**Kick-off: home gait-training exoskeleton in a castered walker frame**

People relearning to walk after a stroke or spinal injury need daily stepping practice, and most homes have one untrained helper. We need a frame on castors carrying a powered leg exoskeleton. It must lift a seated user to standing and move the legs through steps. We will build 300 a year.

**User and movement**
- User up to 100 kg. Allow 10 kg for each thigh and 6 kg for each lower leg with foot.
- Thighs 400 to 440 mm and lower legs 380 to 440 mm long, set without tools.
- At least 400 mm of lift, within 45 s.
- Hip from 10° back to 80° forward; knee from straight to 80°.
- The helper sets how much weight the feet bear, up to 400 N. A 5 mm rug may add no more than 150 N.

**Loads**
- Proof loads: 1,500 N on the seat support, 1,000 N on one foot, 500 N on a thigh support, 726 N on a shin support.
- The helper may lean on the frame's rear with 300 N, and the user on each arm support with 250 N.

**Home**
- Passes a 900 mm clear doorway.
- Never taller than 1,650 mm, so that the helper sees over it.
- 84 kg without the user.
- Indoor use, wiped clean daily.

**Power and safety**
- 24 V, 300 W for 1.5 h, with no mains lead while walking.
- User and helper each have a stop control. If power fails, the legs must hold, and the helper must be able to free them by hand.

**Shop**
We are a metalworking shop with some plastics and sewing. The volume won't carry hardened production moulds. Our deburring tumbler takes sheet parts up to 300 mm; longer edges are brushed by hand.

The designer's answer:

**What the user's weight and the doorway ask for**

Three cases size the machine: the user hanging fully from it, one foot taking 1,000 N, and a leg held straight out. The moving part (carriage, legs and feet) comes to about 67 kg by estimate, so the lift carries (67 + 100) × 9.81 = 1,640 N.

**1. Lift from behind and above**

The feet need the floor between the side frames. A lifting column under the seat would need a floor beam across their path. One standing behind the user would push on a long rod, and could press the user down.

I hang a 4,000 N actuator from the top beam. It only pulls, and its screw is self-locking. A carriage runs on two 25 mm rods, 616 mm apart. The low cross members lie 65 and 205 mm behind the posts' centre line, clear of the heels.

The hips are 425 mm ahead of the rods. The user's moment is 981 N × 0.425 m = 417 N m. Over bushes 304 mm apart on two rods, that is 686 N each. The carriage's own weight brings this to an estimated 1,010 N, against 1,560 N rated.

**2. Let the floor be uneven**

On a rigid lift, a rug could throw the user's whole weight onto one leg. The actuator therefore hangs from a bridge on two coil springs, 26 N/mm together. A 5 mm rug adds 5 × 26.4 = 132 N.

The springs are preloaded by 20 mm, 528 N, so the empty carriage sags (67 × 9.81 − 528) / 26.4 = 5 mm. Softer springs of 21 N/mm, preloaded to 706 N, would hold it up. But with 400 N on the feet of a user under about 57 kg, a rug would then push the bridge against its upper seat, and the springs would no longer help. With 100 kg aboard, the bridge sinks (1,640 − 528) / 26.4 = 42 mm of its 45 mm. A load pin under the actuator tells the controller how much weight has passed to the feet.

**3. Keep every motor off the legs**

A gearmotor at the knee weighs 3.2 kg. With the leg level it would cost the hip 3.2 × 9.81 × 0.46 = 14 N m, and its cables would cross the hip. All four gearmotors sit on the carriage instead, each giving 38 N m at 30 rpm.

- **Hip:** a 12 to 30 tooth chain gives 38 × 2.5 × 0.97 = 92 N m, 129 N m at peak.
- **Knee:** a 15 to 19 tooth chain gives 47 N m, 70 N m at peak. The drivers stop there, at 15 A: at 20 A the knee would reach 93 N m, but the cuff sits 103 mm below it, where the proof load of 726 N equals 75 N m. The chain turns a hollow 60 mm shaft round the hip shaft. A 90 mm lever and a push rod make a parallelogram with the shank. Lever and rod stay at least 42° from being in line, so there is no dead point.

The parallelogram passes the lower leg's moment to the knee motor, so the hip motor feels that weight at the knee. With the longest leg straight and level, the user's leg takes (10 × 0.23 + 6 × 0.46) × 9.81 = 50 N m at the hip and 6 × 0.264 × 9.81 = 16 N m at the knee. The machine's own leg adds roughly 30 and 15 N m, so both motors stay within their rated torque. At the knee, 400 N acts up to 96 mm off the joint in the bent stance, when the foot trails, so it needs 38 N m of the 47.

**4. Hip bearings on both sides of the chains**

One foot's 1,000 N acts 108 mm inboard of the large bearing. The second bearing, 45 mm further out, takes 108 / 0.045 = 2.4 kN of its 4.1 kN static rating. The large one takes 3.4 kN of 11.4 kN. Its housing is bored after welding, in the set-up that reams the outer bearing cap's dowel holes, so the two line up.

**5. Legs that lengthen by pins**

The upper thigh bar is 30 × 20 mm 7075-T6 and slides in a channel in the lower bar. Across a pin hole, the peak 129 N m gives 129,000 / 1,770 = 73 MPa. Ball lock pins set thigh and push rod alike, from 380 to 460 mm in 20 mm steps.

The shank is a 25 mm square 6061-T6 bar in a sleeve, set by an index plunger from 360 to 460 mm. At its longest it still reaches 35 mm into the sleeve.

The ankle has no motor. A preloaded spring holds the toes 6° up, so the foot clears the floor as it swings.

**6. Holding the user**

A webbing yoke between the thighs carries the weight, together with the thigh shells. Shoulder straps keep the user upright. Thigh shells and calf cuffs guide the legs. The cuffs swing out on hinges, so the user can back in; a ball lock pin holds each one open or shut.

**7. Power rides with the motors**

Battery, drivers and controller sit on the carriage's back plate under one cover. The battery holds 25 Ah: its 35 cells of 5 Ah, five by seven, take 152 × 109 × 70 mm of the 190 × 150 × 80 mm case. No cable crosses a moving joint; only the handset's cord moves. Stop buttons on the housing and the handset open the contactor and the drivers' safe-torque-off. Brakes then hold the legs, and a freewheel knob on each gearmotor frees them.

**Making 300 a year**

- **Frame and carriage:** S235 tube, sawn or bent, with laser-cut plate, welded and powder coated. Most holes that must line up are finished after welding; the ball bushes' seats are bored first, and welded on with a ground bar through them.
- **Leg bars, sleeves, ankle housings and footplates:** milled aluminium, with pocket corners that suit ordinary cutters.
- **Shafts:** turned; 42CrMo4 for hip and ankle, 7075-T6 for the hollow knee shaft.
- **Housing cover and side panels:** ABS vacuum formed over male tools, with 3° draft.
- **Pads:** moulded foam, or die cut from foam sheet at hip and seat; those at back, belt, thigh and calf have vinyl covers.
- **Straps:** cut flat, then sewn, screwed or riveted.
- **Large sheets:** side plates, lid, header, back plate, front panel, panel liners, belt bracket and thigh shells exceed the tumbler, so their edges are brushed by hand.

**Bought parts**

Castors, ball bushes, bearings, actuator, load pin, gearmotors, chains, rod ends, lock pins, index plungers, buckles, battery, drivers, contactor and switches.

**Assembly and service**

1. Weld and coat frame and carriage; fit the castors.
2. Fit bushes, gearmotors, actuator, hip hubs, chains and legs to the carriage.
3. Screw the rod clamps loosely to the frame and stand the buffer sleeves on the lower ones. Set the carriage in the frame and screw in the spring rods.
4. Drop the guide rods in from above. Tighten each clamp with the carriage run up to it; the clamps float 2 mm until then.
5. Fit back pad, harness, electrics, housing cover, handset and header; glue the foam grips and guards to the frame.
6. Zero the encoders and proof-load.

Chains are tensioned by sliding the gearmotors in slots. The side panels come off at the top of the lift.

**Check against the brief**

| Target | Verdict |
|---|---|
| 100 kg user | Lift and ball bushes met by calculation, with only 3 mm of float left; harness to be tested. Missed for broad hips: see the weak spots |
| Leg lengths | Met: 380–460 and 360–460 mm |
| 400 mm lift within 45 s | Met narrowly: with 100 kg the springs take up 42 mm of the 450 mm travel, which leaves 408 mm; (400 + 42) / 12 = 37 s |
| Hip and knee range | Drives reach −15° to 90° and 0° to 95°. The calf strap may brush the thigh pad past 75° of knee bend: to be tested |
| 400 N on the feet | By calculation the knee holds it in that stance; longest legs and control to be tested |
| 5 mm rug | Met by calculation: 132 N while the bridge hangs on its springs. At the full 400 N it does so for users down to (528 + 132 + 400) / 9.81 − 67 = 41 kg; lighter ones weigh less than 400 N. Friction in the guides comes on top: to be tested |
| Proof loads | To be tested, above all the sewn yoke |
| 300 N on the rear | Met for the handle's tube: 82 MPa with both arms sharing, and 300 × 280 / 510 = 165 MPa with the lean at one corner, against 235 MPa for S235. The posts' 1.5 mm walls at its welds have still to be worked out before release; tipping of the empty frame to be tested |
| 250 N on each arm support | To be tested |
| 900 mm doorway | Met: 800 mm over the castors' pedals, with cuffs shut and castors trailing; about 850 mm with either turned out |
| Height | Met: 1,498 mm, over the shoulder straps with the lift up |
| Wiped clean daily | Not shown: paint and vinyl allow it, but harness and foot straps are fabric, and the foam at hips, seat, armrests, grips and frame guards has no covers. I must choose wipeable webbing, and covers or a closed skin for that foam |
| 84 kg | Missed: frame 30, carriage 48, legs and feet 19, so about 97 kg. Question to the buyer: may it weigh that, and a little more with the wider hip spacing, or shall we work out a dearer aluminium frame and carriage? |
| 24 V, 300 W, 1.5 h | Met by calculation: 600 Wh held, 450 needed. Aged to 80%, the pack still holds 480 Wh, where one of 20 Ah, about 0.8 kg lighter, would be down to 384; to be tested on an aged battery |
| Stops, holding, freeing by hand | Provided; to be tested |

**Weak spots**

- The space between the hip pads is fixed at 364 mm, which shuts out broader users. The brief takes people up to 100 kg, so legs and side plates must stand further apart; how far has to come from measured hips, and the doorway leaves 50 mm.
- The drivers keep the shank within 90° ahead of upright and 80° behind it, so that heel, index plunger and spring cup stay under the carriage. Not every hip and knee angle combines: with the hip 10° back, the knee stops at 70°, short of the brief's 80°. Whether training needs both at once is still to be asked of the buyer.

I haven't yet drawn the wider hip spacing into the model that follows. It holds up the release.

design.py (build123d, millimetres) builds the pieces and their assembly, and ends with product, the parts list, where each made piece names the folder of its shop programs. Its other words: bodies: what moves as one, the first standing still; joins: how the copies of a body hold; joints: a tree, each at 0 in the pose drawn; stops: copies that meet at the end of a range; loops: pins that close a linkage; couples: gears, screws, belts and cables; followers: pushed along until they touch; rolls: how it runs on the floor; springs: their two ends; cables: drawn only; order: each copy with the way it comes from, and how far; show: about six seconds of the product at work; along: threaded on before the wire is fixed; carries: the load of its use; yearly: how many are made in a year; spec: the ratings, loads, sizes and flows of such a product; drives: what moves each axis; tools: tool points with their payload. Part 1 of 6:

FILE: design.py
"""Home gait-training exoskeleton in a castered frame. Right is +x, the front is -y."""

import math
from collections import namedtuple
from functools import cache
from itertools import accumulate

from build123d import *


RUN = 0.04  # a running fit's clearance, taken off the shaft
FLATS_PLAY = 0.08  # the same across a milled square or hexagon
PRESS, KNEE_PRESS = 0.02, 0.03  # holes for dowels, and for the knee pins, are reamed this much under size
SLIP = 0.03  # and this much over, where a pair of dowels slips in

# Frame
TRACK = 365  # half the distance between the side frames
BASE = (40, 30, 1.5)  # width, height and wall of the base rails and low cross tubes
BASE_Z, BASE_FRONT, BASE_LENGTH = 127, -644, 869
RAIL_Y, RAIL_Z = -655, 772
CASTOR_Y, CASTOR_D, CASTOR_W, CASTOR_H, CASTOR_TRAIL = (RAIL_Y, 160), 75, 32, 100, 24
SEAT = (36, 36, 12)  # over each rear castor
SOCKET_D, SOCKET_H, SOCKET_TIP, SOCKET_SEAT = 44, 62, 35, 44  # the round nose of each base rail
POST, POST_WALL, POST_TOP = 40, 1.5, 1450
CROSS_Y, TOP_TUBE = (65, 205), (POST, POST, 2)  # the cross members lie behind the longest stride
ROD_BEAM_Z, ROD_BEAM_LENGTH = 172, 105  # a stub on each post, so that the heels swing between them
RAIL_D, RAIL_WALL, RAIL_R, COPE_EAR = 32, 1.2, 70, 7
LOOP_Y, LOOP_Z, LOOP_D, LOOP_EARS, BOW_R = (-562, -100), 945, 25, (11, 6), 120
BRACE_Y, BRACE_Z = (-430, -220), (602, 586)
Sleeve = namedtuple("Sleeve", "d tube top leg taper")  # foam round a bow: how far it runs on along the top and down the leg, and the length of its lower taper
GRIP, BRACE_GUARD, SLEEVE_LIP = Sleeve(36, LOOP_D, 20, 35, 20), Sleeve(54, RAIL_D, 72, 230, 130), 3
HANDLE_D, HANDLE_Y, HANDLE_Z = 25, 300, 1185
HEADER_W, HEADER_Z, HEADER_T, HEADER_LIP = 790, (1196, 1458), 1.2, 42
HEADER_SCREW_X, HEADER_SCREW_Z = 374, (1226, 1394)
HEADER_SPACER = (5.3, 10, 3)  # it holds the header clear of the ball bushes and the actuator, which rise behind it
NUT_HEAD = 1  # a rivet nut's head stands this far off its tube
BASE_TOP, INNER = BASE_Z + BASE[1] / 2, TRACK - POST / 2

# Lift
ROD_X, ROD_D, ROD_WALL, ROD_LENGTH, ROD_LEAD = 308, 25, 4, 1220, 0.5
ROD_SEAT_X, ROD_SEAT_T, ROD_WAY = (-61, 22), 6, 30  # the rods go in from above, through the top beam and the seats
ROD_Z = ROD_BEAM_Z + BASE[1] / 2
CLAMP_X, CLAMP_W, CLAMP_H, CLAMP_SLIT, CLAMP_SCREW_X, PINCH_X = (-61, 33), 35, 25, 2, (-32, -51), 23
CLAMP_FLOAT = 2  # each clamp shifts so far any way, and is tightened with the carriage run up to it
BUFFER_D, BUFFER_WALL, BUFFER_LENGTH = 44, 9, 75
BALL_BUSH, BUSH_FLANGE, BUSH_HOLES = (40, 112), (50, 8), 36  # LMKC25UU
SHELF_Z, SHELF_T, SHELF_W, SHELF_WINDOW = (525, 829), 6, 76, (32, 40)  # the seats of the ball bushes
LIFT_RANGE = (-140, 310)  # at its top the longest leg hangs straight, the side panels come off inside the rails, and a finger has room between lid and header
LUG_T, LUG_R, LUG_RISE, LIFT_PIN_D = 6, 14, 40, 12
ACTUATOR_CLOSED, ACTUATOR_EYE, ACTUATOR_TONGUE, ACTUATOR_MOTOR, EYE_PLAY = 590, 30, 16, 48, 0.4
LOAD_PIN, PIN_KEEPER, PIN_KEEPER_Y, PIN_KEEPER_SCREWS = (50, 18), (38, 20, 3), 3, (21, 33)  # the pin's shank and head; the plate in its slot
FLOAT, FLOAT_X, FLOAT_SEAT, FLOAT_THREAD, FLOAT_GUIDE_D, FLOAT_PLAY = 45, 40, (30, 30, 12), (10, 44), 20, 0.1  # the sprung hanger, behind the header
FLOAT_SPRING_D, FLOAT_WIRE, FLOAT_COILS, FLOAT_FITTED, FLOAT_FREE = 31, 4.5, 17, 168, 188
BRIDGE, BRIDGE_SLOT, BRIDGE_BUSH = (114, 30, 28), 38, (14, 16, 25)

# Legs
LEG_X, HIP_Y, HIP_Z = 194, -425, 760
THIGH, SHANK, FLEX = 420, 360, 51  # hip and knee are both bent by FLEX
HIP_RANGE, KNEE_RANGE, ANKLE_RANGE, TOE_LIFT = (-15, 90), (0, 95), 16, 6  # the ankle's spring holds the toes up by TOE_LIFT
STEP, THIGH_STEPS, SHANK_STEPS = 20, 2, (0, 5)  # length holes: pitch, and how many each way
KNEE_Y = HIP_Y - THIGH * math.sin(math.radians(FLEX))
KNEE_Z = HIP_Z - THIGH * math.cos(math.radians(FLEX))
ANKLE_Z = KNEE_Z - SHANK
THIGH_ANGLE = 270 - FLEX  # seen from the right, from +y toward +z
BAR_W, BAR_T, UPPER_BAR, HIP_HEAD_R, HIP_NECK = 30, 20, 305, 40, (68, 0, 20)
CHANNEL_W, CHANNEL_OUT, CHANNEL_PLAY, LOWER_BAR, KNEE_T, KNEE_HEAD_R = 50, 14, 0.2, 280, 16, 32  # the lower bar is a channel that slides on the upper
KNEE_NECK, CHANNEL_END, WALL_SCREW_AT = 44, 74, (200, 268, 335)  # from the knee, from the knee, from the hip
CHANNEL_NOSE, BAR_ROUND = (38, 52), 3  # the channel tapers into the upper bar: its width there, and the length of the taper
THIGH_PIN_AT, THIGH_PIN_Z, THIGH_STOP_AT, STOP_GROOVE_W = 255, 3, 160, 6.5
LEVER, LEVER_ANGLE, LEVER_T, LEVER_HUB_R, LEVER_TIP_R = 90, 312, 6, 33, 12
GUARD_T, GUARD_PAD_T, GUARD_SEAT_X, GUARD_LOBES, GUARD_SCREW_X = 2, 4, 90, (60, 43, (40, 67, 93, 120)), (-33, 50)  # let into the bar by its pad's thickness
FORK_GAP, CHEEK_T, CHEEK_R, FORK_FLOOR, FORK_TAPER, SHANK_LUG_T = 18.2, 8, 32, -44, (-85, -150), 18
KNEE_PIN_D, KNEE_STOP_R, KNEE_STOP_D, STOP_SLOT_W = 12, 24, 8, 9
ROD_END_H, BALL_W, PUSH_D, PUSH_LENGTH, PUSH_THREAD, PUSH_HOLE = 36, 12, 10, 167, 20, 118
PUSH_TUBE, PUSH_TUBE_START, PUSH_PIN, SPACER_T = (14, 1.8, 245), 90, (5, 15, 6, 14), 2.5  # ball lock pin 5 x 15
FORK_OUT = FORK_GAP / 2 + CHEEK_T
SHANK_BAR, SHANK_Y, SHANK_NECK, SHANK_END, SHANK_LEAD, SHANK_GROOVE = 25, 34, -115, -387.5, 3.5, 3  # the bar runs behind the ankle's axle
SLEEVE_W, SLEEVE_TOP, SLEEVE_FLOOR, SLEEVE_PLAY, SLEEVE_STOP_Z, SLEEVE_PLUNGER_Z = 48, 108, -28, 0.3, 92, 84  # heights from the ankle
SLEEVE_LID, SLEEVE_SCREW_X, SLEEVE_SCREW_Z, SLEEVE_LID_SCREW_Z, SLEEVE_DOWEL_Z = (56, 10), 17.5, (-24, 31), (59, 101), 20
PLUNGER_D, PLUNGER_THREAD, PLUNGER_PIN, PLUNGER_TRAVEL, PLUNGER_GAP = 16, 26, 10, 8, 0.5  # index plunger M16x1.5
ANKLE_W, ANKLE_R, ANKLE_ROUND, ANKLE_BACK, ANKLE_DISH = 46, 58, 20, 17, (27, 100, 16, 11)  # the dish in each side: radius, degrees, width and depth
ANKLE_SLOT, ANKLE_ROOF, ANKLE_SPOT = (20.6, -54, 31), 14.5, (31, 2)
ROCKER_W, ROCKER_STOP, ROCKER_HUB, HORN_FACE = 20, (4, 20, 46), 13, 2
SPRING_Y, SPRING_Z, SPRING_D, SPRING_WIRE, SPRING_COILS, SPRING_FITTED, SPRING_FREE = 42, 24, 14, 2.2, 16, 65, 75
CUP_D, CUP_THREAD, CUP_BORE, CUP_CAP, CUP_FLATS, PISTON_TIP = 24, 20, 14.5, 6, 19, 4
AXLE_ARM_D, AXLE_D, AXLE_HEX, AXLE_END_D, AXLE_RING = 28, 20, 17, 15, 13  # its end passes the rocker, and then takes a ring IR 15 x 20 x 13
AXLE_Z, HANGER_T, HANGER_R = (-33.5, -26, -22.6, 22.7), 8, 21  # end, collar from and to, end
FOOT_X, FOOT_DROP, FOOT_T, TREAD_T, SOLE_T, FOOT_ROUND = 120, 85, 16, 3, 3, 2  # the tread lies 66 under the ankle's axis
FOOT_EDGE = [(40, 85, 35), (40, -48, 50), (64, -96, 70), (62, -155, 30)]
FOOT_DECK, FOOT_SCREW_Y, FOOT_POCKETS = 5, (-24, 5, 34), ([(22, 74, 18), (22, -84, 11)], [(35, -56, 11), (58, -99, 40), (56, -149, 24)])

# Hip joint and drives; z is measured outward from the middle of the thigh bar
HIP_SHAFT_D, HIP_FLANGE_D, HIP_SPIGOT_D, HIP_BORE, HIP_SQUARE, HIP_SCREW_R = 30, 58, 25, (18, 48), 22, 23
HIP_SHAFT_Z = (-5.4, 3, BAR_T / 2, 57.3, 74.5, 82.5)  # end, flange from and to, square from and to, end
KNEE_SHAFT_D, KNEE_PILOT_D, KNEE_COLLAR_D, KNEE_SCREW_R, HIP_BUSH = 60, 38, 66, 25, (34, 20)
KNEE_SHAFT_Z = (FORK_OUT - LEVER_T, FORK_OUT, 29, 49, 56.2)  # end, lever's seat, bearing's seat, sprocket's seat, end
HIP_BEARING, CAP_BEARING = (KNEE_SHAFT_D, 78, 10), (20, 42, 8)  # 6812 and 16004, one on each side of the chains
HOUSING_D, HOUSING_Z, HOUSING_LIP_D, SNAP_RING = 88, (27, 43.5), 73, (79.8, 2.15, 74.2, 2)  # snap ring SB 78: groove and its width, bore and thickness
HIP_ARM, HIP_ARM_X, CAP_SEAT_T = (25, 40, 2), (72, 165), 7  # welded outside the side plate, between the chains' strands
CAP_Z, CAP_T, CAP_R, CAP_SCREW_X, CAP_DOWEL_X = 75, 8, 31, (98, 139), (80, 157)
CAP_TAIL_R, TENSION, SUNK_WASHER = 16, 4, (25, 4)  # each gearmotor shifts in its slots
HIP_STOP_R, HIP_STOP_D, HIP_STOP_TURN, HIP_OVERRUN = 42, 12, 135, 2  # the stop's slot is turned so far from the thigh, and ends so far past the hip's range
HIP_HUB_D, THRUST_WASHER = (44, 34), (30.1, 42, 1)
MOTOR_KEY, MOTOR_KEY_Z, MOTOR_KEY_DEPTH, MOTOR_HUB = (6, 6, 28), 61.5, 3.5, (30, 28)  # DIN 6885 A
CHAIN_PITCH, ROLLER_D, TOOTH_W = 12.7, 8.51, 7.2  # ISO 606, 08B-1
TOOTH_RELIEF = (1.6, 5)  # ISO 606: each side of a tooth falls away toward its tip and leads the chain on; so much, over so high
Chain = namedtuple("Chain", "teeth motor_teeth links z gap_angle")
HIP_CHAIN = Chain(30, 12, 56, 70.6, THIGH_ANGLE + HIP_STOP_TURN)
KNEE_CHAIN = Chain(19, 15, 70, KNEE_SHAFT_Z[4] - TOOTH_W / 2, LEVER_ANGLE)
GEARBOX_X, GEARBOX_H, GEARBOX_W, WORM_X, MOTOR_SHAFT_D, MOTOR_HOLES = (-44, 64), 118, 72, 40, 18, (56, 100)
MOTOR_SHAFT_END, MOTOR_SOCKET, SET_SCREW_LENGTH = 78, (-2, -122, 9), 6
KNOB_D, KNOB_Y = 24, 102  # each gearmotor's freewheel knob stands through the lid

# Carriage
PLATE_X, PLATE_T, PLATE_TOP, PLATE_BOTTOM, PLATE_REAR = 233, 4, 856, 500, 45
PLATE_NOSE, PLATE_CHIN, PLATE_HEEL = -78, (55, -90), 215  # from the hip
ARM_Y, ARM_SLOPE, ARM_X, ARM_PAD, ARM_BAR = -330, 12, 242, (57, 215, 22), (40, 150, 3)
LIFT_BEAM, LIFT_BEAM_Z = (20, 50, 2), 528
REAR_BEAM, REAR_BEAM_Z = (20, 40, 1.5), 815
FRONT_BEAM, BACK_Y = (30, 40, 2), -293
UPRIGHT, UPRIGHT_X, UPRIGHT_LENGTH, BACK_SCREW_Z, BEAM_SCREW_X = (25, 25, 1.5), 118, 360, (950, 1100), 60
WING_X, WING_Y, WING_H, WING_T, WING_WINDOW = 192, -365, 84, 4, (196, 60)
PANEL_T, PANEL_SCREW_X, PANEL_SCREW_Y, PANEL_NOTCH = 1, 150, (-280, 35), (128, -78)  # the screws, and the cut for the actuator
LID_T, LID_Y, LID_FLANGE_Y, LID_SCREW_Y, LID_SCREW_Z, LID_SLOT = 1.2, (-260, 44), -50, (-240, -70), 843, 48
COVER_R, COVER_LEAN, COVER_REACH, COVER_HEEL, COVER_REAR, COVER_ROUND = 73, 12, 334, (135, -240), 384, 14  # the side panels run from the hips down toward the knees
COVER_WALL, COVER_ROOM, COVER_RAMP, COVER_POSTS, DRAFT, RIM_GAP = 2, 45, (-76, -196), [(x, y) for x in (150, 288) for y in (-51, 51)], 3, 0.5
COVER_LOW_WALL = 2.1  # the sheet is drawn less where the panel is shallow
LINER_T, LINER_STANDOFF, LINER_POSTS, LINER_SCREWS = 1.5, 20, [(-85, -270), (45, -228)], [(-60, 22), (-56, -56), (35, -76), (118, -122)]
SIDE_BOW_D, SIDE_BOW_BEND, SIDE_BOW_OUT, SIDE_BOW_AHEAD, SIDE_BOW_ENDS = 15, (30, 40), 14, 87, (0, 326)
VENTS, VENT_X, VENT_PITCH, VENT_SIZE, VENT_Y = 9, 222, 27, (144, 19), -150
PLATE_WINDOW, PLATE_WINDOW_X, DECK_VENTS, DECK_VENT = (76, 64), 6, 15, (180, 19)  # round each motor's shaft, shut by its gearbox; in the back plate's skirt
BRIDGE_TOP = POST_TOP - POST - FLOAT_SEAT[2]
TOP_PIN_Z = BRIDGE_TOP - BRIDGE[2] / 2
LOW_PIN_Z = TOP_PIN_Z - ACTUATOR_CLOSED - LIFT_RANGE[1]

# Control housing, on the back plate; x and z as in the product
DECK_Y, DECK_T = PLATE_REAR + NUT_HEAD, 2
HOUSING_EDGE = [(-346, 745, 20), (-346, 982, 61), (-256, 982, 61), (-228, 960, 14), (-180, 960, 20), (-145, 988, 30), (100, 988, 60), (340, 855, 25), (340, 745, 20)]
HOUSING_ROOM, HOUSING_WALL, HOUSING_POSTS = 100, 2, [(-118, 935), (60, 945), (-160, 775), (205, 787), (205, 843)]
DECK_SCREW_X = 115
BATTERY, BATTERY_AT, BATTERY_EARS = (190, 150, 80), (-225, 860), (70, 170)
DRIVER, DRIVER_AT, DRIVER_EARS = (96, 56, 34), [(50, 808), (-50, 808)], 72
BOARD, BOARD_AT, BOARD_HOLES, BOARD_POST = (140, 96, 1.6), (-35, 916), [(x, y) for x in (-65, 0, 65) for y in (-43, 43)], 8
CONTACTOR_AT, CONTACTOR_EARS, FUSE_AT, BRANCH_AT, FUSE_EARS = (105, 895), 54, (190, 865), (180, 897), 62
BOARD_PLUGS = {"supply": (-61, 26), "lift": (-61, 0), "coil": (-52, -39), "stop": (-36, -39), "Hall": (-17, -39), "CAN": (51, -39), "handset": (24, -39),
               "load": (-1, -14)}
GROMMET_HOLE, GROMMET_AT = 32, [(135, 770), (-118, 770), (175, 770)]  # each plug passes beside the other leads
STOP_AT, SWITCH_AT, SOCKET_AT = (205, 815), (145, 830), (255, 790)
HANDSET, HANDSET_AT, HANDSET_WAY = (50, 110, 24), (-256, 626), (-120, 527)  # y and z on the right side plate
HANDSET_STOP_Y, HANDSET_HOLE = 30, 16.2

# Pads and harness
BACK_Z, BACK_BOARD_T, BACK_FOAM_T, BACK_ROUND, VINYL_T = 942, 12, 28, 27, 1
BACK_EDGE = [(171, 235, 55), (171, 125, 150), (162, 85, 80), (172, -40, 300), (172, -235, 40)]
WEB_T, SHOULDER_X, SHOULDER_W, SHOULDER_SCREW_Z, SHOULDER_SLACK = 1.5, 68, 42, 1120, 380
KEEPER_AT, TAB_AT = 126, 88  # up the right strap from its release buckle
YOKE_W, YOKE_WAIST, YOKE_R, YOKE_LOOP = 128, 70, 50, (26, 20)  # the sling between the thighs, and its loops
YOKE_SCREW_Z, YOKE_TAIL_Y, YOKE_BAR, SHOULDER_BAR = 726, -335, (160, 16, 3), (72, 16, 3)  # behind the board, each strap is sewn round a bar
YOKE_SCREW_X, SHOULDER_SCREW_X, SHOULDER_TAIL, TACKS = 71, 27.5, (60, 28), (6, 14, 22)  # the tail's length and its sewn part; rows of stitches from its end
SEAT_PAD, SEAT_PAD_Y = (66, 108, 10), -392  # it lies in the yoke
SLING_AT, SLING_DROOP, SLING_REACH, SLING_W, SLING_SLACK = (0, -300, 912), 25, 255, 38, 170  # inside the belt
BUCKLE_BAR, BUCKLE_SPAN, ANCHOR_SPAN, ANCHOR_T, ANCHOR_CRANK = 4, 50, 80, 3, 5.5
BELT_AT, BELT_DROOP, BELT_H, BELT_T, BELT_TIP = (0, -345, 885), 14, 60, 4, 26
BELT_PAD_H, BELT_PAD_T, BELT_PAD_LOW, BELT_PAD_END, BELT_DIP = 94, 13, -42, 42, (6, 24)
BELT_END, BELT_PLATE, BELT_SCREWS = 38, (34, 56, 2.5), (8, 20, 38)  # the plate's middle, and the screws' pitch each way
BUCKLE_H, TAIL_LENGTH, PIPING_D, SEAM_D = 28, 48, 4, 1.6
PAD_X, PAD_ALONG, PAD_DROP, PAD_TILT, PAD_LENGTH, PAD_T, SHELL_T = 105, 92, 84, 16, 312, 14, 4
PAD_EDGE, PAD_RISE, PAD_EAR = 20, 12, 46  # the width of a pad's rolled edge; the thigh pads' top, and their outer corner above that
PAD_VENT_D, BELT_VENT = 0.8, 0.45  # a needle hole in each cover, and where it lies across the belt's
PAD_WEDGE, PAD_BOLSTER, PAD_NOSE = 0.3, 22, 70  # the pad thickens toward the knee, so that its face runs 72 to 62 behind the line from hip to knee
STRAP_Z, STRAP_W, STRAP_T, STRAP_DROP, STRAP_TIP, STRAP_SEAMS = (120, 207), 78, 4, 60, 28, (68, 95, 122)
STRAP_LENGTH, LAP_LENGTH = 340, 308  # outer and inner strap, the same on both legs: they lap by 70 over a thigh of 190
TAPE_T, TAPE_W, LOOP_LENGTH, HOOK_LENGTH, BELT_TAPE = 1, 50, 210, 150, 300  # hook-and-loop tape, in each strap's lap
STRAP_CLAMP, STRAP_RIVET, STRAP_EDGE, STRAP_SQUEEZE, STRAP_HOLE = (68, 16, 2), 24, 14, 1, 5.2  # a bar under the rivets presses each strap's end to its shell
RIVET_SINK = 9  # under the cushions, the rivets are closed flush
CUFF_X, CUFF_RISE, CUFF_T, CUFF_H, CUFF_TAB, CUFF_FLAT, CUFF_SCREW = 230, 74, 8, 116, 58, 6, 19
CUFF_LEAN = 5  # the hinge leans out so far, and the cuff as far again on it: it hangs outward when open, and stands upright when shut
CALF_H, CALF_T, CALF_STRAP_W, CALF_STRAP_UP, ROOT_STRAP_W, CALF_STRAP_T, ROOT_STRAP_T, CALF_TAPE = 176, 15, 84, 6, 72, 4, 3, 150
BRACKET_Z, BRACKET_H, BRACKET_Y, BRACKET_NOSE, BRACKET_ROUND, BRACKET_SCREW = 319, 60, (-17, 27.5), 24, 26, 15
BRACKET_TAIL, BRACKET_SPOT = (-12, 43), (26, 5)  # the tail reaches back to the shank; the bushes lie sunk
LOCK_PIN, THIGH_PIN = (8, 45, 8, 22), (8, CHANNEL_W, 8, 22)  # ball lock pins: size, grip, tip and handle
CUFF_SHAFT_D, CUFF_HEAD_D, CUFF_SHAFT_Z = 16, 22, (-30, -26.1, 26.1, CUFF_RISE + CUFF_TAB / 2)  # end, circlip, collar, top
BINDING_T, BAND_AT, BAND_LEAN, BAND_H, BAND_FLATS, BAND_R = 2, (-23, 16, 110), 8, 40, (46, 49), 30
STIRRUP_W, STIRRUP_TURN, STIRRUP_RIVETS, HEEL_RIVET, TOE_Y, TOE_W, TOE_RIVET_X = 30, -30, (12, 42), (-12, 50), -104, 58, 35
HEEL_W, INSTEP_W = (20, 30), (50, 20)  # at the start and the end of each
SOLE = FOOT_T + TREAD_T

COARSE = {3: 0.5, 4: 0.7, 5: 0.8, 6: 1, 8: 1.25, 10: 1.5, 12: 1.75}
WASHER_T, END_WASHER_T, CLAMP_WASHER_T = 1.6, 4, 3
UP, DOWN, RIGHT, LEFT, REAR, FRONT = (0, 0, 1), (0, 0, -1), (1, 0, 0), (-1, 0, 0), (0, 1, 0), (0, -1, 0)
ON = (Align.CENTER, Align.CENTER, Align.MIN)
UNDER = (Align.CENTER, Align.CENTER, Align.MAX)


# ---------------------------------------------------------------- drawing aids

Bore = namedtuple("Bore", "at along d depth tap ream sink blind pitch", defaults=(False, False, 0, False, 0))
Run = namedtuple("Run", "start heading length radius")  # a straight, or an arc that turns left if its radius is positive


def polar(r, degrees):
    return r * math.cos(math.radians(degrees)), r * math.sin(math.radians(degrees))


def ring(r, count, first=0):
    return [polar(r, first + 360 * k / count) for k in range(count)]


def grid(width, height):
    return [(sx * width / 2, sy * height / 2) for sx in (-1, 1) for sy in (-1, 1)]


def drill(bores):
    """Cuts holes in the piece being built. Under a blind thread or reamed hole, the drill goes deeper."""
    tools = []
    for b in bores:
        mouth = Plane(b.at, z_dir=b.along)
        tools.append(Solid.make_cylinder(b.d / 2, b.depth, mouth))
        if b.tap and b.blind:
            tools.append(Solid.make_cylinder((b.d - COARSE[b.d]) / 2, b.depth + 3 * COARSE[b.d], mouth))
        if b.ream and b.blind:
            tools.append(Solid.make_cylinder(b.d / 2 - 0.1, b.depth + 1.5, mouth))
        if b.sink:
            tools.append(Solid.make_cone(b.sink / 2, b.d / 2, (b.sink - b.d) / 2, mouth))
    add(tools, mode=Mode.SUBTRACT)


def turned_round(bore):
    """The same hole, drilled from its other end."""
    return bore._replace(at=tuple(Vector(bore.at) + Vector(bore.along) * bore.depth), along=tuple(-v for v in bore.along))


def through_tube(section, places, way, d, head):
    """A screw's head passes the near wall of a box tube and bears inside the far one. Gives the far holes, and all holes."""
    _, height, wall = section
    near = [Bore((0, -way[1] * height / 2, z), way, head, wall) for z in places]
    far = [Bore((0, way[1] * (height / 2 - wall), z), way, d, wall) for z in places]
    return far, near + far


def along(run, s, left=0):
    """The point s along a run, and so far to its left."""
    if not run.radius:
        return run.start + Vector(*polar(s, run.heading)) + Vector(*polar(left, run.heading + 90))
    centre = run.start + Vector(*polar(run.radius, run.heading + 90))
    return centre + Vector(*polar(left - run.radius, run.heading + 90 + math.degrees(s / run.radius)))


def course(start, heading, *moves):
    """A centre line from lengths and (degrees to the left, radius) bends."""
    runs, at = [], Vector(start)
    for move in moves:
        angle, r = move if isinstance(move, tuple) else (0, 0)
        runs.append(Run(at, heading, math.radians(abs(angle)) * r if r else move, math.copysign(r, angle)))
        at, heading = along(runs[-1], runs[-1].length), heading + angle
    return runs


def through(*corners):
    """A centre line through corners (x, y, radius)."""
    legs = [Vector(b[:2]) - Vector(a[:2]) for a, b in zip(corners, corners[1:])]
    headings = [math.degrees(math.atan2(leg.Y, leg.X)) for leg in legs]
    turns = [(b - a + 180) % 360 - 180 for a, b in zip(headings, headings[1:])]
    cuts = [0, *(c[2] * math.tan(math.radians(abs(t) / 2)) for c, t in zip(corners[1:], turns)), 0]
    moves = []
    for k, leg in enumerate(legs):
        moves.append(leg.length - cuts[k] - cuts[k + 1])
        if k < len(turns):
            moves.append((turns[k], corners[k + 1][2]))
    return course(corners[0][:2], headings[0], *moves)


def length_of(runs):
    return sum(run.length for run in runs)


def moves_of(runs):
    return [(math.degrees(run.length / run.radius), abs(run.radius)) if run.radius else run.length for run in runs]


def cut_to(runs, length):
    """The centre line, cut or run on to that length."""
    if len(runs) == 1 or runs[0].length >= length:
        return [runs[0]._replace(length=length)]
    return [runs[0], *cut_to(runs[1:], length - runs[0].length)]


def last_of(runs, length):
    """The last stretch of a centre line."""
    spare = length_of(runs) - length
    if runs[0].length <= spare:
        return last_of(runs[1:], length)
    turn = math.degrees(spare / runs[0].radius) if runs[0].radius else 0
    return [Run(along(runs[0], spare), runs[0].heading + turn, runs[0].length - spare, runs[0].radius), *runs[1:]]


def back_along(runs, left):
    """The moves that run back beside a centre line, so far to its left."""
    return [(-math.degrees(run.length / run.radius), abs(run.radius - left)) if run.radius else run.length for run in runs[::-1]]


def run_on(runs, *moves):
    return course(runs[0].start, runs[0].heading, *moves_of(runs), *moves)


def doubled(runs, r, back):
    """The centre line turns about (to the left if r is positive) and runs so far back beside itself."""
    return cut_to(run_on(runs, (math.copysign(180, r), abs(r)), *back_along(runs, 2 * r)), length_of(runs) + math.pi * abs(r) + back)


def beside(runs, left=0):
    return [Edge.make_three_point_arc(*(along(r, f * r.length, left) for f in (0, 0.5, 1))) if r.radius
            else Edge.make_line(along(r, 0, left), along(r, r.length, left)) for r in runs]


def upward(wire):
    face = Face(wire)
    return face if face.normal_at().Z > 0 else -face


def band(runs, thick, left=0):
    """The section of a bent strip."""
    sides = (left - thick / 2, left + thick / 2)
    ends = [Edge.make_line(*(along(r, s, side) for side in sides)) for r, s in ((runs[0], 0), (runs[-1], runs[-1].length))]
    return upward(Wire([*beside(runs, sides[0]), ends[1], *beside(runs, sides[1])[::-1], ends[0]]))


def closed(corners):
    middle = tuple((a + b) / 2 for a, b in zip(corners[-1][:2], corners[0][:2]))
    return through(middle, *corners, middle)


def rounded(corners, inset=0):
    """A face with rounded corners (x, y, radius), set in by inset."""
    runs = closed(corners)
    inward = math.copysign(inset, sum(r.length / r.radius for r in runs if r.radius))
    return upward(Wire(beside(runs, inward)))


def both_halves(edge):
    return edge + [(-x, y, r) for x, y, r in edge[::-1]]


def across(run, s, z, d, thick, **more):
    """A hole through a strip's straight run."""
    return Bore(tuple(along(run, s, thick / 2) + Vector(0, 0, z)), (*polar(1, run.heading - 90), 0), d, thick, **more)


def plane_of(run, left=0):
    """The plane of a strip's straight run; its z points to the left."""
    return Plane(along(run, 0, left), along(run, 1) - run.start, along(run, 0, 1) - run.start)


def strip(runs, thick, width, bores=(), corner=0, tip=0):
    """A bent strip that lies evenly about z = 0. corner rounds both its ends, tip only the last."""
    with BuildPart() as part:
        extrude(band(runs, thick), amount=width / 2, both=True)
        for end, r in ((runs[0].start, corner), (along(runs[-1], runs[-1].length), tip or corner)):
            if r:
                fillet([e for e in part.edges() if any((e.center() - end - Vector(0, 0, up * width / 2)).length < 1e-3 for up in (-1, 1))], r)
        if bores:
            drill(bores)
    return part.part


def flat_bar(size, bores):
    with BuildPart() as bar:
        with BuildSketch():
            RectangleRounded(size[0], size[1], 4)
        extrude(amount=size[2])
        drill(bores)
    return bar.part


def plate(face, thick, bores=()):
    with BuildPart() as part:
        extrude(face, amount=thick)
        if bores:
            drill(bores)
    return part.part


def box_tube(section, length, bores=()):
    w, h, wall = section
    with BuildPart() as tube:
        with BuildSketch():
            RectangleRounded(w, h, 2 * wall)
            RectangleRounded(w - 2 * wall, h - 2 * wall, wall, mode=Mode.SUBTRACT)
        extrude(amount=length)
        if bores:
            drill(bores)
    return tube.part


def round_tube(d, wall, length, bores=()):
    with BuildPart() as tube:
        with BuildSketch():
            Circle(d / 2)
            Circle(d / 2 - wall, mode=Mode.SUBTRACT)
        extrude(amount=length)
        if bores:
            drill(bores)
    return tube.part


def bent_tube(runs, d, wall=0, bores=()):
    with BuildPart() as tube:
        with BuildSketch(Plane(runs[0].start, z_dir=(*polar(1, runs[0].heading), 0))):
            Circle(d / 2)
            if wall:
                Circle(d / 2 - wall, mode=Mode.SUBTRACT)
        sweep(path=Wire(beside(runs)))
        if bores:
            drill(bores)
    return tube.part


def turned(profile, bores=()):
    """A body of revolution about z from (diameter, z) points."""
    with BuildPart() as part:
        with BuildSketch(Plane.XZ):
            with BuildLine():
                Polyline(*((d / 2, z) for d, z in profile), close=True)
            make_face()
        revolve(axis=Axis.Z)
        if bores:
            drill(bores)
    return part.part


def tub(face_at, depth, radius):
    """The solid form of a drawn cover, with draft."""
    with BuildPart() as form:
        loft([face_at(0), face_at(depth * math.tan(math.radians(DRAFT))).moved(Pos(0, 0, depth))], ruled=True)
        fillet(form.faces().sort_by(Axis.Z)[-1].edges(), radius)
    return form.part


def on_course(runs, s, left):
    for run in runs[:-1]:
        if s <= run.length:
            return along(run, s, left)
        s -= run.length
    return along(runs[-1], s, left)


def pad_rows(span, length, corners, nose):
    """The rows of a pad's plan: where each lies, how far from the nearer end, and its two edges. corners: the radii at the
    two sides of the start and of the end."""
    head, tail = max(corners[:2]), max(*corners[2:], nose)
    marks = [1 - math.cos(math.radians(a)) for a in (12, 23, 36, 50, 64, 77, 90)]
    between = max(round((length - head - tail) / 24), 2)
    for z in [*(head * m for m in marks), *(head + (length - head - tail) * k / between for k in range(1, between)), *(length - tail * m for m in marks[::-1])]:
        end, radii = (z, corners[:2]) if z < length / 2 else (length - z, corners[2:])
        yield z, end, *(s + way * (r - math.sqrt(r * r - max(r - end, 0) ** 2)) for s, way, r in zip(span, (1, -1), radii))


# A pad on the left of a curved shell, whose face lies so far from its centre line. seam: where its stitched furrow runs, which opens toward the pad's end.
# Its face rises along y by wedge for each mm of its length, and by bolster more at its second edge; nose: how far back its end is rolled.
# ear: how far the corner at the start of its second edge stands out; dip: how far its middle hangs under its two edges, at its start and its end; skew: the slope of those edges.
# vent: where the needle hole in its cover lies, as a share of its length.
Pad = namedtuple("Pad", "runs face span length corners thick seam furrow wedge bolster nose ear dip skew vent", defaults=(0, 0, 0, PAD_EDGE, 0, (0, 0), 0, 0.5))


def on_pad(pad, s, z, high):
    out, share = (s - pad.seam) / (pad.span[1] - pad.seam), z / pad.length
    ear, dip = pad.ear * max(out, 0) ** 2 * max(1 - share / 0.9, 0) ** 3.6, (pad.dip[0] * (1 - share) + pad.dip[1] * share) * math.sin(out * math.pi / 2) ** 2
    return on_course(pad.runs, s + pad.skew * (z - pad.length / 2), pad.face + high) + Vector(0, 0, z - ear + dip)


def pad_marks(pad):
    """Rows of points across the foam's face and behind its back, from end to end."""
    edge, nose, length = PAD_EDGE - VINYL_T, pad.nose - VINYL_T, pad.length - 2 * VINYL_T
    flank = (0.25, 0.48, 0.66, 0.8, 0.91) if pad.furrow else (0.06, 0.15, 0.27, 0.4, 0.55, 0.7, 0.85)
    for z, end, s0, s1 in pad_rows((pad.span[0] + VINYL_T, pad.span[1] - VINYL_T), length, [r - VINYL_T for r in pad.corners], nose):
        full, z = math.sqrt(1 - max(1 - end / (edge if z < length / 2 else nose), 0) ** 2), z + VINYL_T
        high, lift, extra = (pad.thick - VINYL_T) * full, pad.wedge * z * full, pad.bolster * full ** 3 * math.sin(min(z / 120, 1) * math.pi / 2)
        deep, wide = pad.furrow * (full * math.sin(min(end / 45, 1) * math.pi / 2)) ** 2 * (1 + lift / 50), 8 + lift / 12
        rim = [(edge * (1 - math.cos(a)), (high + 1) * math.sin(a) - 1, math.sin(a)) for a in (0, 0.35, 0.75, 1.15, 1.57)]
        middle = [*((s0 + edge + (pad.seam - s0 - edge) * f, 0) for f in (*flank, 1)), *((s1 - edge - (s1 - edge - pad.seam) * f, (1 - f) ** 3) for f in flank[::-1])]
        spots = [*((s0 + s, h, lift * w) for s, h, w in rim), *((s, high + 0.6 * full - deep * math.exp(-((s - pad.seam) / wide) ** 2), lift + extra * w) for s, w in middle),
                 *((s1 - s, h, (lift + extra) * w) for s, h, w in rim[::-1])]
        yield [on_pad(pad, s, z, h) + Vector(0, up) for s, h, up in spots], [on_pad(pad, s1 + (s0 - s1) * k / 16, z, -4) for k in range(1, 16)]


def way_at(points, k):
    return sum(((b - a).normalized() for a, b in zip(points[max(k - 1, 0):k + 1], points[max(k, 1):k + 2])), Vector())


def stuffed(pad, skin=0):
    """The foam's body, with a skin added all round; its back stands into the shell."""
    faces, backs = zip(*pad_marks(pad))
    widest, curves = faces[len(faces) // 2], []
    steps = [0, *accumulate(math.sqrt((b - a).length) for a, b in zip(widest, widest[1:]))]
    for row, (face, back) in enumerate(zip(faces, backs)):
        outs = [way_at([other[k] for other in faces], row).cross(way_at(face, k)).normalized() for k in range(len(face))]
        end = Vector(0, 0, (row == len(faces) - 1) - (row == 0))
        front = [at + (out + end * (1 - out.dot(end))) * skin for at, out in zip(face, outs)]
        curves.append((Edge.make_spline(front, parameters=steps), Edge.make_spline([front[-1], *(at + end * skin for at in back), front[0]], parameters=list(range(17)))))
    ends = [Face.make_surface_from_curves(front, back.reversed(reconstruct=True)) if curved else Face(Wire([front, back]))
            for (front, back), curved in ((curves[0], pad.ear or any(pad.dip)), (curves[-1], any(pad.dip)))]
    return Solid(Shell([*Shell.make_loft([Wire(pair) for pair in curves]).faces(), *ends]))


def cushion(pad, skin=0):
    with BuildPart() as foam:
        add(stuffed(pad, skin))
        extrude(band(pad.runs, 14, pad.face + VINYL_T - skin - 7), amount=2 * pad.length, both=True, mode=Mode.SUBTRACT)
    return foam.part


def pad_vent(pad, way):
    """Where the foam reaches furthest that way, at its back."""
    marks = [on_pad(pad, s, pad.length * pad.vent, 1.5 * VINYL_T) for s in range(math.ceil(pad.span[0]) + 2, math.floor(pad.span[1]) - 1)]
    return Plane(max(marks, key=lambda at: at.dot(Vector(way))), z_dir=way)


def pad_cover(pad, way):
    """Face and lining are sewn together along the piping, with the foam between them."""
    with BuildPart() as cover:
        add(cushion(pad, VINYL_T))
        add(cushion(pad), mode=Mode.SUBTRACT)
        with Locations(pad_vent(pad, way)):  # it lets the foam breathe
            Cylinder(PAD_VENT_D / 2, 5, align=ON, mode=Mode.SUBTRACT)
    return cover.part


# ---------------------------------------------------------------- frame

BASE_RAIL_HOLES = [Bore((0, BASE[1] / 2, y - BASE_FRONT), FRONT, d, depth) for y, d, depth in zip(CASTOR_Y, (SOCKET_D, 13), BASE[1:])]  # notched to its nose; the rear castor's stem passes
SOCKET_THREAD = Bore((0, 0, 0), UP, 12, SEAT[2], tap=True)
SOCKET_DOME = [(SOCKET_D, BASE_TOP - CASTOR_H), (SOCKET_TIP, SOCKET_H)]
SOCKET_INSIDE = [(RAIL_D + 0.3, SOCKET_H), (RAIL_D + 0.3, SOCKET_SEAT), (RAIL_D - 2, SOCKET_SEAT), (RAIL_D - 2, SEAT[2])]
RAIL_FOOT = CASTOR_H + SOCKET_SEAT
CROSS_HOLES = [Bore((0, -BASE[1] / 2, INNER), REAR, 4, BASE[2])]  # vent
SEAT_HOLES = [Bore((0, 0, SEAT[2]), DOWN, 12, SEAT[2], tap=True)]
CROSS_LENGTH, ROD_BEAM_END = 2 * TRACK + BASE[0], INNER - ROD_BEAM_LENGTH
ROD_BEAM_HOLES = [Bore((0, BASE[1] / 2, ROD_X + x - ROD_BEAM_END), FRONT, 9, BASE[2]) for x in CLAMP_SCREW_X]  # the tips of the clamps' screws pass
TOP_BEAM_HOLES = [Bore((0, -POST / 2, INNER + side * (ROD_X + x)), REAR, d, depth) for side in (-1, 1)
                  for x, d, depth in ((0, ROD_WAY, POST), *((x, 9, TOP_TUBE[2]) for x in CLAMP_SCREW_X), (FLOAT_X - ROD_X, FLOAT_THREAD[0] + 2, TOP_TUBE[2]))]
ROD_SEAT_HOLES = [Bore((x, 0, ROD_SEAT_T), DOWN, 6, ROD_SEAT_T, tap=True) for x in CLAMP_SCREW_X]
SIDE_RAIL = through((0, 0), (0, RAIL_Z - RAIL_FOOT, RAIL_R), (-POST / 2 - RAIL_Y, RAIL_Z - RAIL_FOOT))
LOOP_H = LOOP_Z - RAIL_Z
HAND_LOOP = through((0, LOOP_EARS[0]), (0, LOOP_H, BOW_R), (-POST / 2 - LOOP_Y[0], LOOP_H))
LOOP_COPES = [Bore((-LOOP_D / 2, 0, 0), RIGHT, RAIL_D, LOOP_D)]
STAY_LENGTH = LOOP_H - sum(LOOP_EARS)
STAY_COPES = [Bore((0, -LOOP_D / 2, z - LOOP_EARS[0]), REAR, d, LOOP_D) for z, d in ((0, RAIL_D), (LOOP_H, LOOP_D))]
FRONT_BRACE = through((COPE_EAR, 0), (BRACE_Y[0] - RAIL_Y, 0, BOW_R), (BRACE_Y[0] - RAIL_Y, BASE_TOP - BRACE_Z[0]))
BRACE_COPES = [Bore((0, RAIL_D / 2, 0), FRONT, RAIL_D, RAIL_D)]
REAR_BRACE = through((0, 0), (BRACE_Y[1] + POST / 2, 0, BOW_R), (BRACE_Y[1] + POST / 2, BASE_TOP - BRACE_Z[1]))
PUSH_HANDLE = through((-TRACK, 0), (-TRACK, HANDLE_Y - POST / 2, RAIL_R), (TRACK, HANDLE_Y - POST / 2, RAIL_R), (TRACK, 0))
HEADER_H = HEADER_Z[1] - HEADER_Z[0] - HEADER_T / 2
HEADER = through((0, 0), (0, HEADER_H, 1.5 * HEADER_T), (HEADER_LIP, HEADER_H))
HEADER_HOLES = [across(HEADER[0], z - HEADER_Z[0], side * HEADER_SCREW_X, 6, HEADER_T) for z in HEADER_SCREW_Z for side in (-1, 1)]
CLAMP_HOLES = [Bore((x, 0, CLAMP_H / 2), DOWN, 6 + 2 * CLAMP_FLOAT, CLAMP_H) for x in CLAMP_SCREW_X]
PINCH_HOLES = [Bore((PINCH_X, CLAMP_W / 2, 0), FRONT, 6, CLAMP_W, tap=True), Bore((PINCH_X, CLAMP_W / 2, 0), FRONT, 6.6, CLAMP_W / 2)]


def post_holes(side):
    return [Bore((side * (HEADER_SCREW_X - TRACK), -POST / 2, z - BASE_TOP), REAR, 7, POST_WALL) for z in HEADER_SCREW_Z]


def make_base_rail():
    return box_tube(BASE, BASE_LENGTH, BASE_RAIL_HOLES)


def make_cross_member():
    return box_tube(BASE, CROSS_LENGTH)


def make_rear_cross_member():
    return box_tube(BASE, 2 * INNER, CROSS_HOLES)


def make_rod_beam():
    return box_tube(BASE, ROD_BEAM_LENGTH, ROD_BEAM_HOLES)


def make_top_beam():
    return box_tube(TOP_TUBE, 2 * INNER, TOP_BEAM_HOLES)


def make_right_post():
    return box_tube((POST, POST, POST_WALL), POST_TOP - BASE_TOP, post_holes(1))


def make_left_post():
    return box_tube((POST, POST, POST_WALL), POST_TOP - BASE_TOP, post_holes(-1))


def make_castor_seat():
    with BuildPart() as seat:
        with BuildSketch():
            RectangleRounded(SEAT[0], SEAT[1], 6)
        extrude(amount=SEAT[2])
        drill(SEAT_HOLES)
    return seat.part


def make_rod_seat():
    with BuildPart() as seat:
        with BuildSketch():
            with Locations((sum(ROD_SEAT_X) / 2, 0)):
                RectangleRounded(ROD_SEAT_X[1] - ROD_SEAT_X[0], POST, 3)
            Circle(ROD_WAY / 2, mode=Mode.SUBTRACT)
        extrude(amount=ROD_SEAT_T)
        drill(ROD_SEAT_HOLES)
    return seat.part


def make_side_rail():
    return bent_tube(SIDE_RAIL, RAIL_D, RAIL_WALL)


def make_castor_socket():
    """The side rail stands in it, and the front castor screws into its floor."""
    dome, inside = ([(d / 2, z) for d, z in profile] for profile in (SOCKET_DOME, SOCKET_INSIDE))
    with BuildPart() as socket:
        with BuildSketch(Plane.XZ):
            with BuildLine():
                Polyline(dome[1], *inside, (0, SEAT[2]), (0, 0), (SOCKET_D / 2, 0), dome[0])
                TangentArc(*dome, tangent=(0, 1))
            make_face()
        revolve(axis=Axis.Z)
        drill([SOCKET_THREAD])
    return socket.part


def make_hand_loop():
    return bent_tube(HAND_LOOP, LOOP_D, RAIL_WALL, LOOP_COPES)


def make_loop_stay():
    return round_tube(LOOP_D, RAIL_WALL, STAY_LENGTH, STAY_COPES)


def sleeve_course(sleeve, past=0):
    return through((-BOW_R - sleeve.top - past, 0), (0, 0, BOW_R), (0, -BOW_R - sleeve.leg - past))


def sleeve_core(sleeve):
    return bent_tube(sleeve_course(sleeve, 10), sleeve.tube)


@cache
def make_sleeve_half(sleeve, side):
    """Two halves are glued round the bow once the frame is coated. The origin is the bow's corner."""
    top, bow, leg = sleeve_course(sleeve)
    r, lip = sleeve.d / 2, sleeve.tube / 2 + SLEEVE_LIP
    with BuildPart() as half:
        with BuildSketch(Plane(bow.start, DOWN, RIGHT)):
            Circle(r)
        revolve(axis=Axis((-BOW_R, -BOW_R, 0), DOWN), revolution_arc=90)
        for start, way, length, taper in ((bow.start, LEFT, top.length, top.length - 5), (leg.start, FRONT, leg.length, sleeve.taper)):
            with BuildSketch(Plane(start, DOWN, Vector(DOWN).cross(Vector(way)))):
                with BuildLine():
                    Polyline((lip, length), (0, length), (0, 0), (r, 0), (r, length - taper))
                    TangentArc((r, length - taper), (lip, length), tangent=(0, 1))
                make_face()
            revolve(axis=Axis(start, way))
        add(sleeve_core(sleeve), mode=Mode.SUBTRACT)
        split(bisect_by=Plane.XY)
    return half.part if side > 0 else mirror(half.part, Plane.XY)


def make_front_brace():
    return bent_tube(FRONT_BRACE, RAIL_D, RAIL_WALL, BRACE_COPES)


def make_rear_brace():
    return bent_tube(REAR_BRACE, RAIL_D, RAIL_WALL)


def make_push_handle():
    return bent_tube(PUSH_HANDLE, HANDLE_D, RAIL_WALL)


def make_header():
    return strip(HEADER, HEADER_T, HEADER_W, HEADER_HOLES, corner=3)


def make_guide_rod():
    bore, end = ROD_D - 2 * ROD_WALL, ROD_D - 2 * ROD_LEAD  # hollow, hardened and ground shafting, h6
    return turned([(bore, 0), (end, 0), (ROD_D, ROD_LEAD), (ROD_D, ROD_LENGTH - ROD_LEAD), (end, ROD_LENGTH), (bore, ROD_LENGTH)])


def make_buffer_sleeve():
    return round_tube(BUFFER_D, BUFFER_WALL, BUFFER_LENGTH)

def make_rod_clamp():
    with BuildPart() as clamp:
        with Locations((sum(CLAMP_X) / 2, 0)):
            Box(CLAMP_X[1] - CLAMP_X[0], CLAMP_W, CLAMP_H)
        Hole(ROD_D / 2)
        with Locations((CLAMP_X[1], 0)):
            Box(2 * CLAMP_X[1], CLAMP_SLIT, CLAMP_H, mode=Mode.SUBTRACT)
        drill(CLAMP_HOLES + PINCH_HOLES)
    return clamp.part


# ---------------------------------------------------------------- sprung hanger
# The actuator hangs from a bridge that rests on two springs, 26 N a mm together. Over their preload of 528 N the empty carriage sinks it by 5 mm, and a user of
# 100 kg by 42 mm. Once the soles have landed, each mm of lift hands the legs 26 N, so the load pin can set their share, and a rug of 5 mm adds only 132 N.

FLOAT_SEAT_THREAD = Bore((0, 0, 0), UP, FLOAT_THREAD[0], FLOAT_SEAT[2], tap=True)
BRIDGE_BORES = [Bore((side * FLOAT_X, 0, BRIDGE[2] / 2), DOWN, BRIDGE_BUSH[1], BRIDGE[2], ream=True) for side in (-1, 1)]
BRIDGE_PIN_HOLE = Bore((0, -BRIDGE[1] / 2, 0), REAR, LIFT_PIN_D + 0.1, BRIDGE[1])
FLOAT_STOP, FLOAT_END, FLOAT_RELIEF = -BRIDGE[2] - FLOAT, -BRIDGE[2] - FLOAT_FITTED, (FLOAT_THREAD[0] - 2.3, 2.15)
FLOAT_ROD = [(FLOAT_THREAD[0] - 2, FLOAT_THREAD[1]), (FLOAT_THREAD[0], FLOAT_THREAD[1] - 1), (FLOAT_THREAD[0], 0), (BRIDGE_BUSH[0] - FLOAT_PLAY - 0.6, 0),
             (BRIDGE_BUSH[0] - FLOAT_PLAY, -0.3), (BRIDGE_BUSH[0] - FLOAT_PLAY, FLOAT_STOP), (FLOAT_GUIDE_D - 1, FLOAT_STOP), (FLOAT_GUIDE_D, FLOAT_STOP - 0.5)]
FLOAT_END_THREAD = Bore((0, 0, FLOAT_END), UP, 8, 16, tap=True, blind=True)


def make_float_seat():
    with BuildPart() as seat:
        with BuildSketch():
            RectangleRounded(FLOAT_SEAT[0], FLOAT_SEAT[1], 4)
        extrude(amount=FLOAT_SEAT[2])
        drill([FLOAT_SEAT_THREAD])
    return seat.part


def bridge_outline():
    with BuildSketch() as outline:
        RectangleRounded(BRIDGE[0], BRIDGE[1], 8)
    return outline.face()


def bridge_slot():
    with BuildSketch() as slot:
        RectangleRounded(BRIDGE_SLOT, ACTUATOR_TONGUE + EYE_PLAY, 5.5)
    return slot.face()


def make_bridge():
    with BuildPart() as bridge:
        extrude(bridge_outline(), amount=BRIDGE[2] / 2, both=True)
        extrude(bridge_slot(), amount=BRIDGE[2], both=True, mode=Mode.SUBTRACT)
        drill([*BRIDGE_BORES, BRIDGE_PIN_HOLE])
    return bridge.part


def make_spring_rod():
    """Its long thread draws the spring up to its preload. The bridge lands on its shoulder before the spring goes solid, or if that breaks."""
    root, width = FLOAT_RELIEF
    relief = [(FLOAT_THREAD[0], width), (root, width), (root, 0)]
    return turned([(0, FLOAT_THREAD[1] - 2.6), (3, FLOAT_THREAD[1]), *FLOAT_ROD[:2], *relief, *FLOAT_ROD[3:], (FLOAT_GUIDE_D, FLOAT_END), (0, FLOAT_END)], [FLOAT_END_THREAD])


def make_float_spring():
    return round_tube(FLOAT_SPRING_D, FLOAT_WIRE, FLOAT_FITTED)


# ---------------------------------------------------------------- carriage

def pitch_radius(teeth):
    return CHAIN_PITCH / 2 / math.sin(math.pi / teeth)


@cache
def chain_layout(chain):
    """The distance from the hip to its gearmotor, the chain's pins, and the angle of a gap of the motor's sprocket."""
    r1, r2, centres = pitch_radius(chain.teeth), pitch_radius(chain.motor_teeth), 250
    for _ in range(8):
        a = math.degrees(math.asin((r1 - r2) / centres))
        wrap1, wrap2 = chain.teeth * (0.5 + a / 180), chain.motor_teeth * (0.5 - a / 180)
        run = (chain.links - wrap1 - wrap2) / 2
        centres = run * CHAIN_PITCH / math.cos(math.radians(a))
    phase, pins = (90 - a - chain.gap_angle) * chain.teeth / 360 % 1, []
    for s in (k + phase for k in range(chain.links)):
        if s < run:
            pins.append(Vector(*polar(r1, 90 - a)) + Vector(*polar(s * CHAIN_PITCH, -a)))
        elif s < run + wrap2:
            gap = 90 - a - (s - run) * 360 / chain.motor_teeth
            pins.append(Vector(centres, 0) + Vector(*polar(r2, gap)))
        elif s < 2 * run + wrap2:
            pins.append(Vector(centres, 0) + Vector(*polar(r2, a - 90)) - Vector(*polar((s - run - wrap2) * CHAIN_PITCH, a)))
        else:
            pins.append(Vector(*polar(r1, a - 90 - (s - 2 * run - wrap2) * 360 / chain.teeth)))
    return centres, pins, gap


MOTOR_AT = [chain_layout(chain)[0] for chain in (HIP_CHAIN, KNEE_CHAIN)]
SPAN, PLATE_OUT = 2 * PLATE_X, PLATE_X + PLATE_T
SIDE_PLATE_HOLES = [Bore((x - HIP_Y, LID_SCREW_Z - HIP_Z, PLATE_T), DOWN, 4, PLATE_T, tap=True) for x in LID_SCREW_Y]
SIDE_PLATE_HOLES += [Bore((*at, PLATE_T), DOWN, 4, PLATE_T, tap=True) for at in COVER_POSTS + LINER_SCREWS]
BUSH_SEAT_HOLES = [Bore((*at, SHELF_T), DOWN, 5, SHELF_T, tap=True) for at in grid(BUSH_HOLES, BUSH_HOLES)]
LIFT_BEAM_Y, REAR_BEAM_Y, FRONT_BEAM_Y = PLATE_REAR - LIFT_BEAM[0] / 2, PLATE_REAR - REAR_BEAM[0] / 2, BACK_Y + FRONT_BEAM[0] / 2


def rear_nuts(beam):
    return [Bore((beam[0] / 2, 0, PLATE_X + side * DECK_SCREW_X), LEFT, 7, beam[2]) for side in (-1, 1)]


def under_nuts(beam, x):
    return [Bore((x, -beam[1] / 2, PLATE_X + side * PANEL_SCREW_X), REAR, 7, beam[2]) for side in (-1, 1)]


LIFT_BEAM_HOLES = rear_nuts(LIFT_BEAM) + under_nuts(LIFT_BEAM, PANEL_SCREW_Y[1] - LIFT_BEAM_Y)
REAR_BEAM_HOLES = rear_nuts(REAR_BEAM)
BEAM_SEATS = [Bore((FRONT_BEAM[2] - FRONT_BEAM[0] / 2, 0, PLATE_X + side * BEAM_SCREW_X), LEFT, 6.6, FRONT_BEAM[2]) for side in (-1, 1)]  # the back board's lowest screws
FRONT_BEAM_NUTS = under_nuts(FRONT_BEAM, PANEL_SCREW_Y[0] - FRONT_BEAM_Y)
FRONT_BEAM_HOLES = [*FRONT_BEAM_NUTS, *(b._replace(at=(FRONT_BEAM[0] / 2, *b.at[1:]), d=12) for b in BEAM_SEATS), *BEAM_SEATS]
HIP_ARM_LENGTH = HIP_ARM_X[1] - HIP_ARM_X[0]
HIP_ARM_HOLES = [Bore((HIP_ARM[0] / 2, 0, x - HIP_ARM_X[0]), LEFT, 9, HIP_ARM[2]) for x in CAP_SCREW_X]  # the tips of the cap's screws pass
CAP_SEAT_THREADS = [Bore((x, 0, CAP_SEAT_T), DOWN, 8, CAP_SEAT_T, tap=True) for x in CAP_SCREW_X]
CAP_SEAT_DOWELS = [Bore((x, 0, CAP_SEAT_T), DOWN, 5 - PRESS, CAP_SEAT_T, ream=True) for x in CAP_DOWEL_X]
UPRIGHT_Z, UPRIGHT_REAR = HIP_Z + FRONT_BEAM[1] / 2, BACK_Y + UPRIGHT[1]
UPRIGHT_SEATS, UPRIGHT_HOLES = through_tube(UPRIGHT, [z - UPRIGHT_Z for z in BACK_SCREW_Z], FRONT, 6.6, 12)
WING_MID, WING_LENGTH = WING_X - WING_T / 2, UPRIGHT_REAR + WING_T / 2 - WING_Y
BELT_BRACKET = through((-WING_MID, -WING_LENGTH), (-WING_MID, 0, 1.5 * WING_T), (WING_MID, 0, 1.5 * WING_T), (WING_MID, -WING_LENGTH))
BELT_FRAME = Location(BELT_AT, (BELT_DROOP, 0, 0))
BRACKET_FRAME = Pos(0, UPRIGHT_REAR + WING_T / 2, BELT_AT[2])
SLING_FRAME = Location(SLING_AT, (SLING_DROOP, 0, 0))
BELT_SCREW_AT = [(BELT_SCREWS[0] + y, z) for y, z in grid(*BELT_SCREWS[1:])]
WING_THREADS = [Bore(tuple((BRACKET_FRAME.inverse() * BELT_FRAME * Pos(side * WING_X, *at)).position), (-side, 0, 0), 5, WING_T, tap=True) for side in (1, -1) for at in BELT_SCREW_AT]
ANCHOR_HOLES = [Bore(tuple((BRACKET_FRAME.inverse() * SLING_FRAME * Pos(side * WING_X, 0, 0)).position), (-side, 0, 0), 8.4, WING_T) for side in (1, -1)]
PANEL_TOP, PANEL_LOW = (z - beam[1] / 2 - NUT_HEAD - PANEL_T / 2 for z, beam in ((HIP_Z, FRONT_BEAM), (LIFT_BEAM_Z, LIFT_BEAM)))
FRONT_PANEL = through((BACK_Y + 2, PANEL_TOP), (-264, PANEL_TOP, 2), (-264, 690, 2), (-200, 556, 2), (-160, PANEL_LOW, 2), (PLATE_REAR - 1, PANEL_LOW))
PANEL_HOLES = [across(run, y - run.start.X, side * PANEL_SCREW_X, 6, PANEL_T) for run, y in zip((FRONT_PANEL[0], FRONT_PANEL[-1]), PANEL_SCREW_Y) for side in (-1, 1)]
LID_MID, LID_Z = PLATE_OUT + LID_T / 2, PLATE_TOP + 1.5 * LID_T
LID = through((-LID_MID, -24), (-LID_MID, 0, 1.5 * LID_T), (LID_MID, 0, 1.5 * LID_T), (LID_MID, -24))
LID_HOLES = [Bore((side * (PLATE_OUT + LID_T), LID_SCREW_Z - LID_Z, -y), (-side, 0, 0), 5, LID_T) for side in (-1, 1) for y in LID_SCREW_Y]
LID_KNOBS = [Bore((side * (PLATE_X - GEARBOX_W / 2), LID_T / 2, -HIP_Y - x), FRONT, KNOB_D + 6, LID_T) for side in (-1, 1) for x in MOTOR_AT]
COVER_LOW = LINER_T + LINER_STANDOFF
COVER_HOLES = [Bore((*at, room + wall), DOWN, 5, wall) for posts, room, wall in ((COVER_POSTS, COVER_ROOM, COVER_WALL), (LINER_POSTS, COVER_LOW, COVER_LOW_WALL)) for at in posts]
SIDE_BOW_LENGTH, SIDE_BOW_TOE = SIDE_BOW_ENDS[1] - SIDE_BOW_ENDS[0], 6
SIDE_BOW_THREADS = [Bore((x, 0, 0), REAR, 4, 7.7, tap=True, blind=True) for x in (0, SIDE_BOW_LENGTH)]
LUG_HOLE = Bore((0, 0, LUG_T), DOWN, LIFT_PIN_D, LUG_T, ream=True)
LUG_THREADS = [Bore((y, 0, LUG_T), DOWN, 5, LUG_T, tap=True) for y in PIN_KEEPER_SCREWS]
PIN_KEEPER_HOLES = [Bore((y - PIN_KEEPER_Y - PIN_KEEPER[0] / 2, 0, 0), UP, 5.5, PIN_KEEPER[2]) for y in PIN_KEEPER_SCREWS]
LUG_X = (ACTUATOR_EYE + EYE_PLAY) / 2
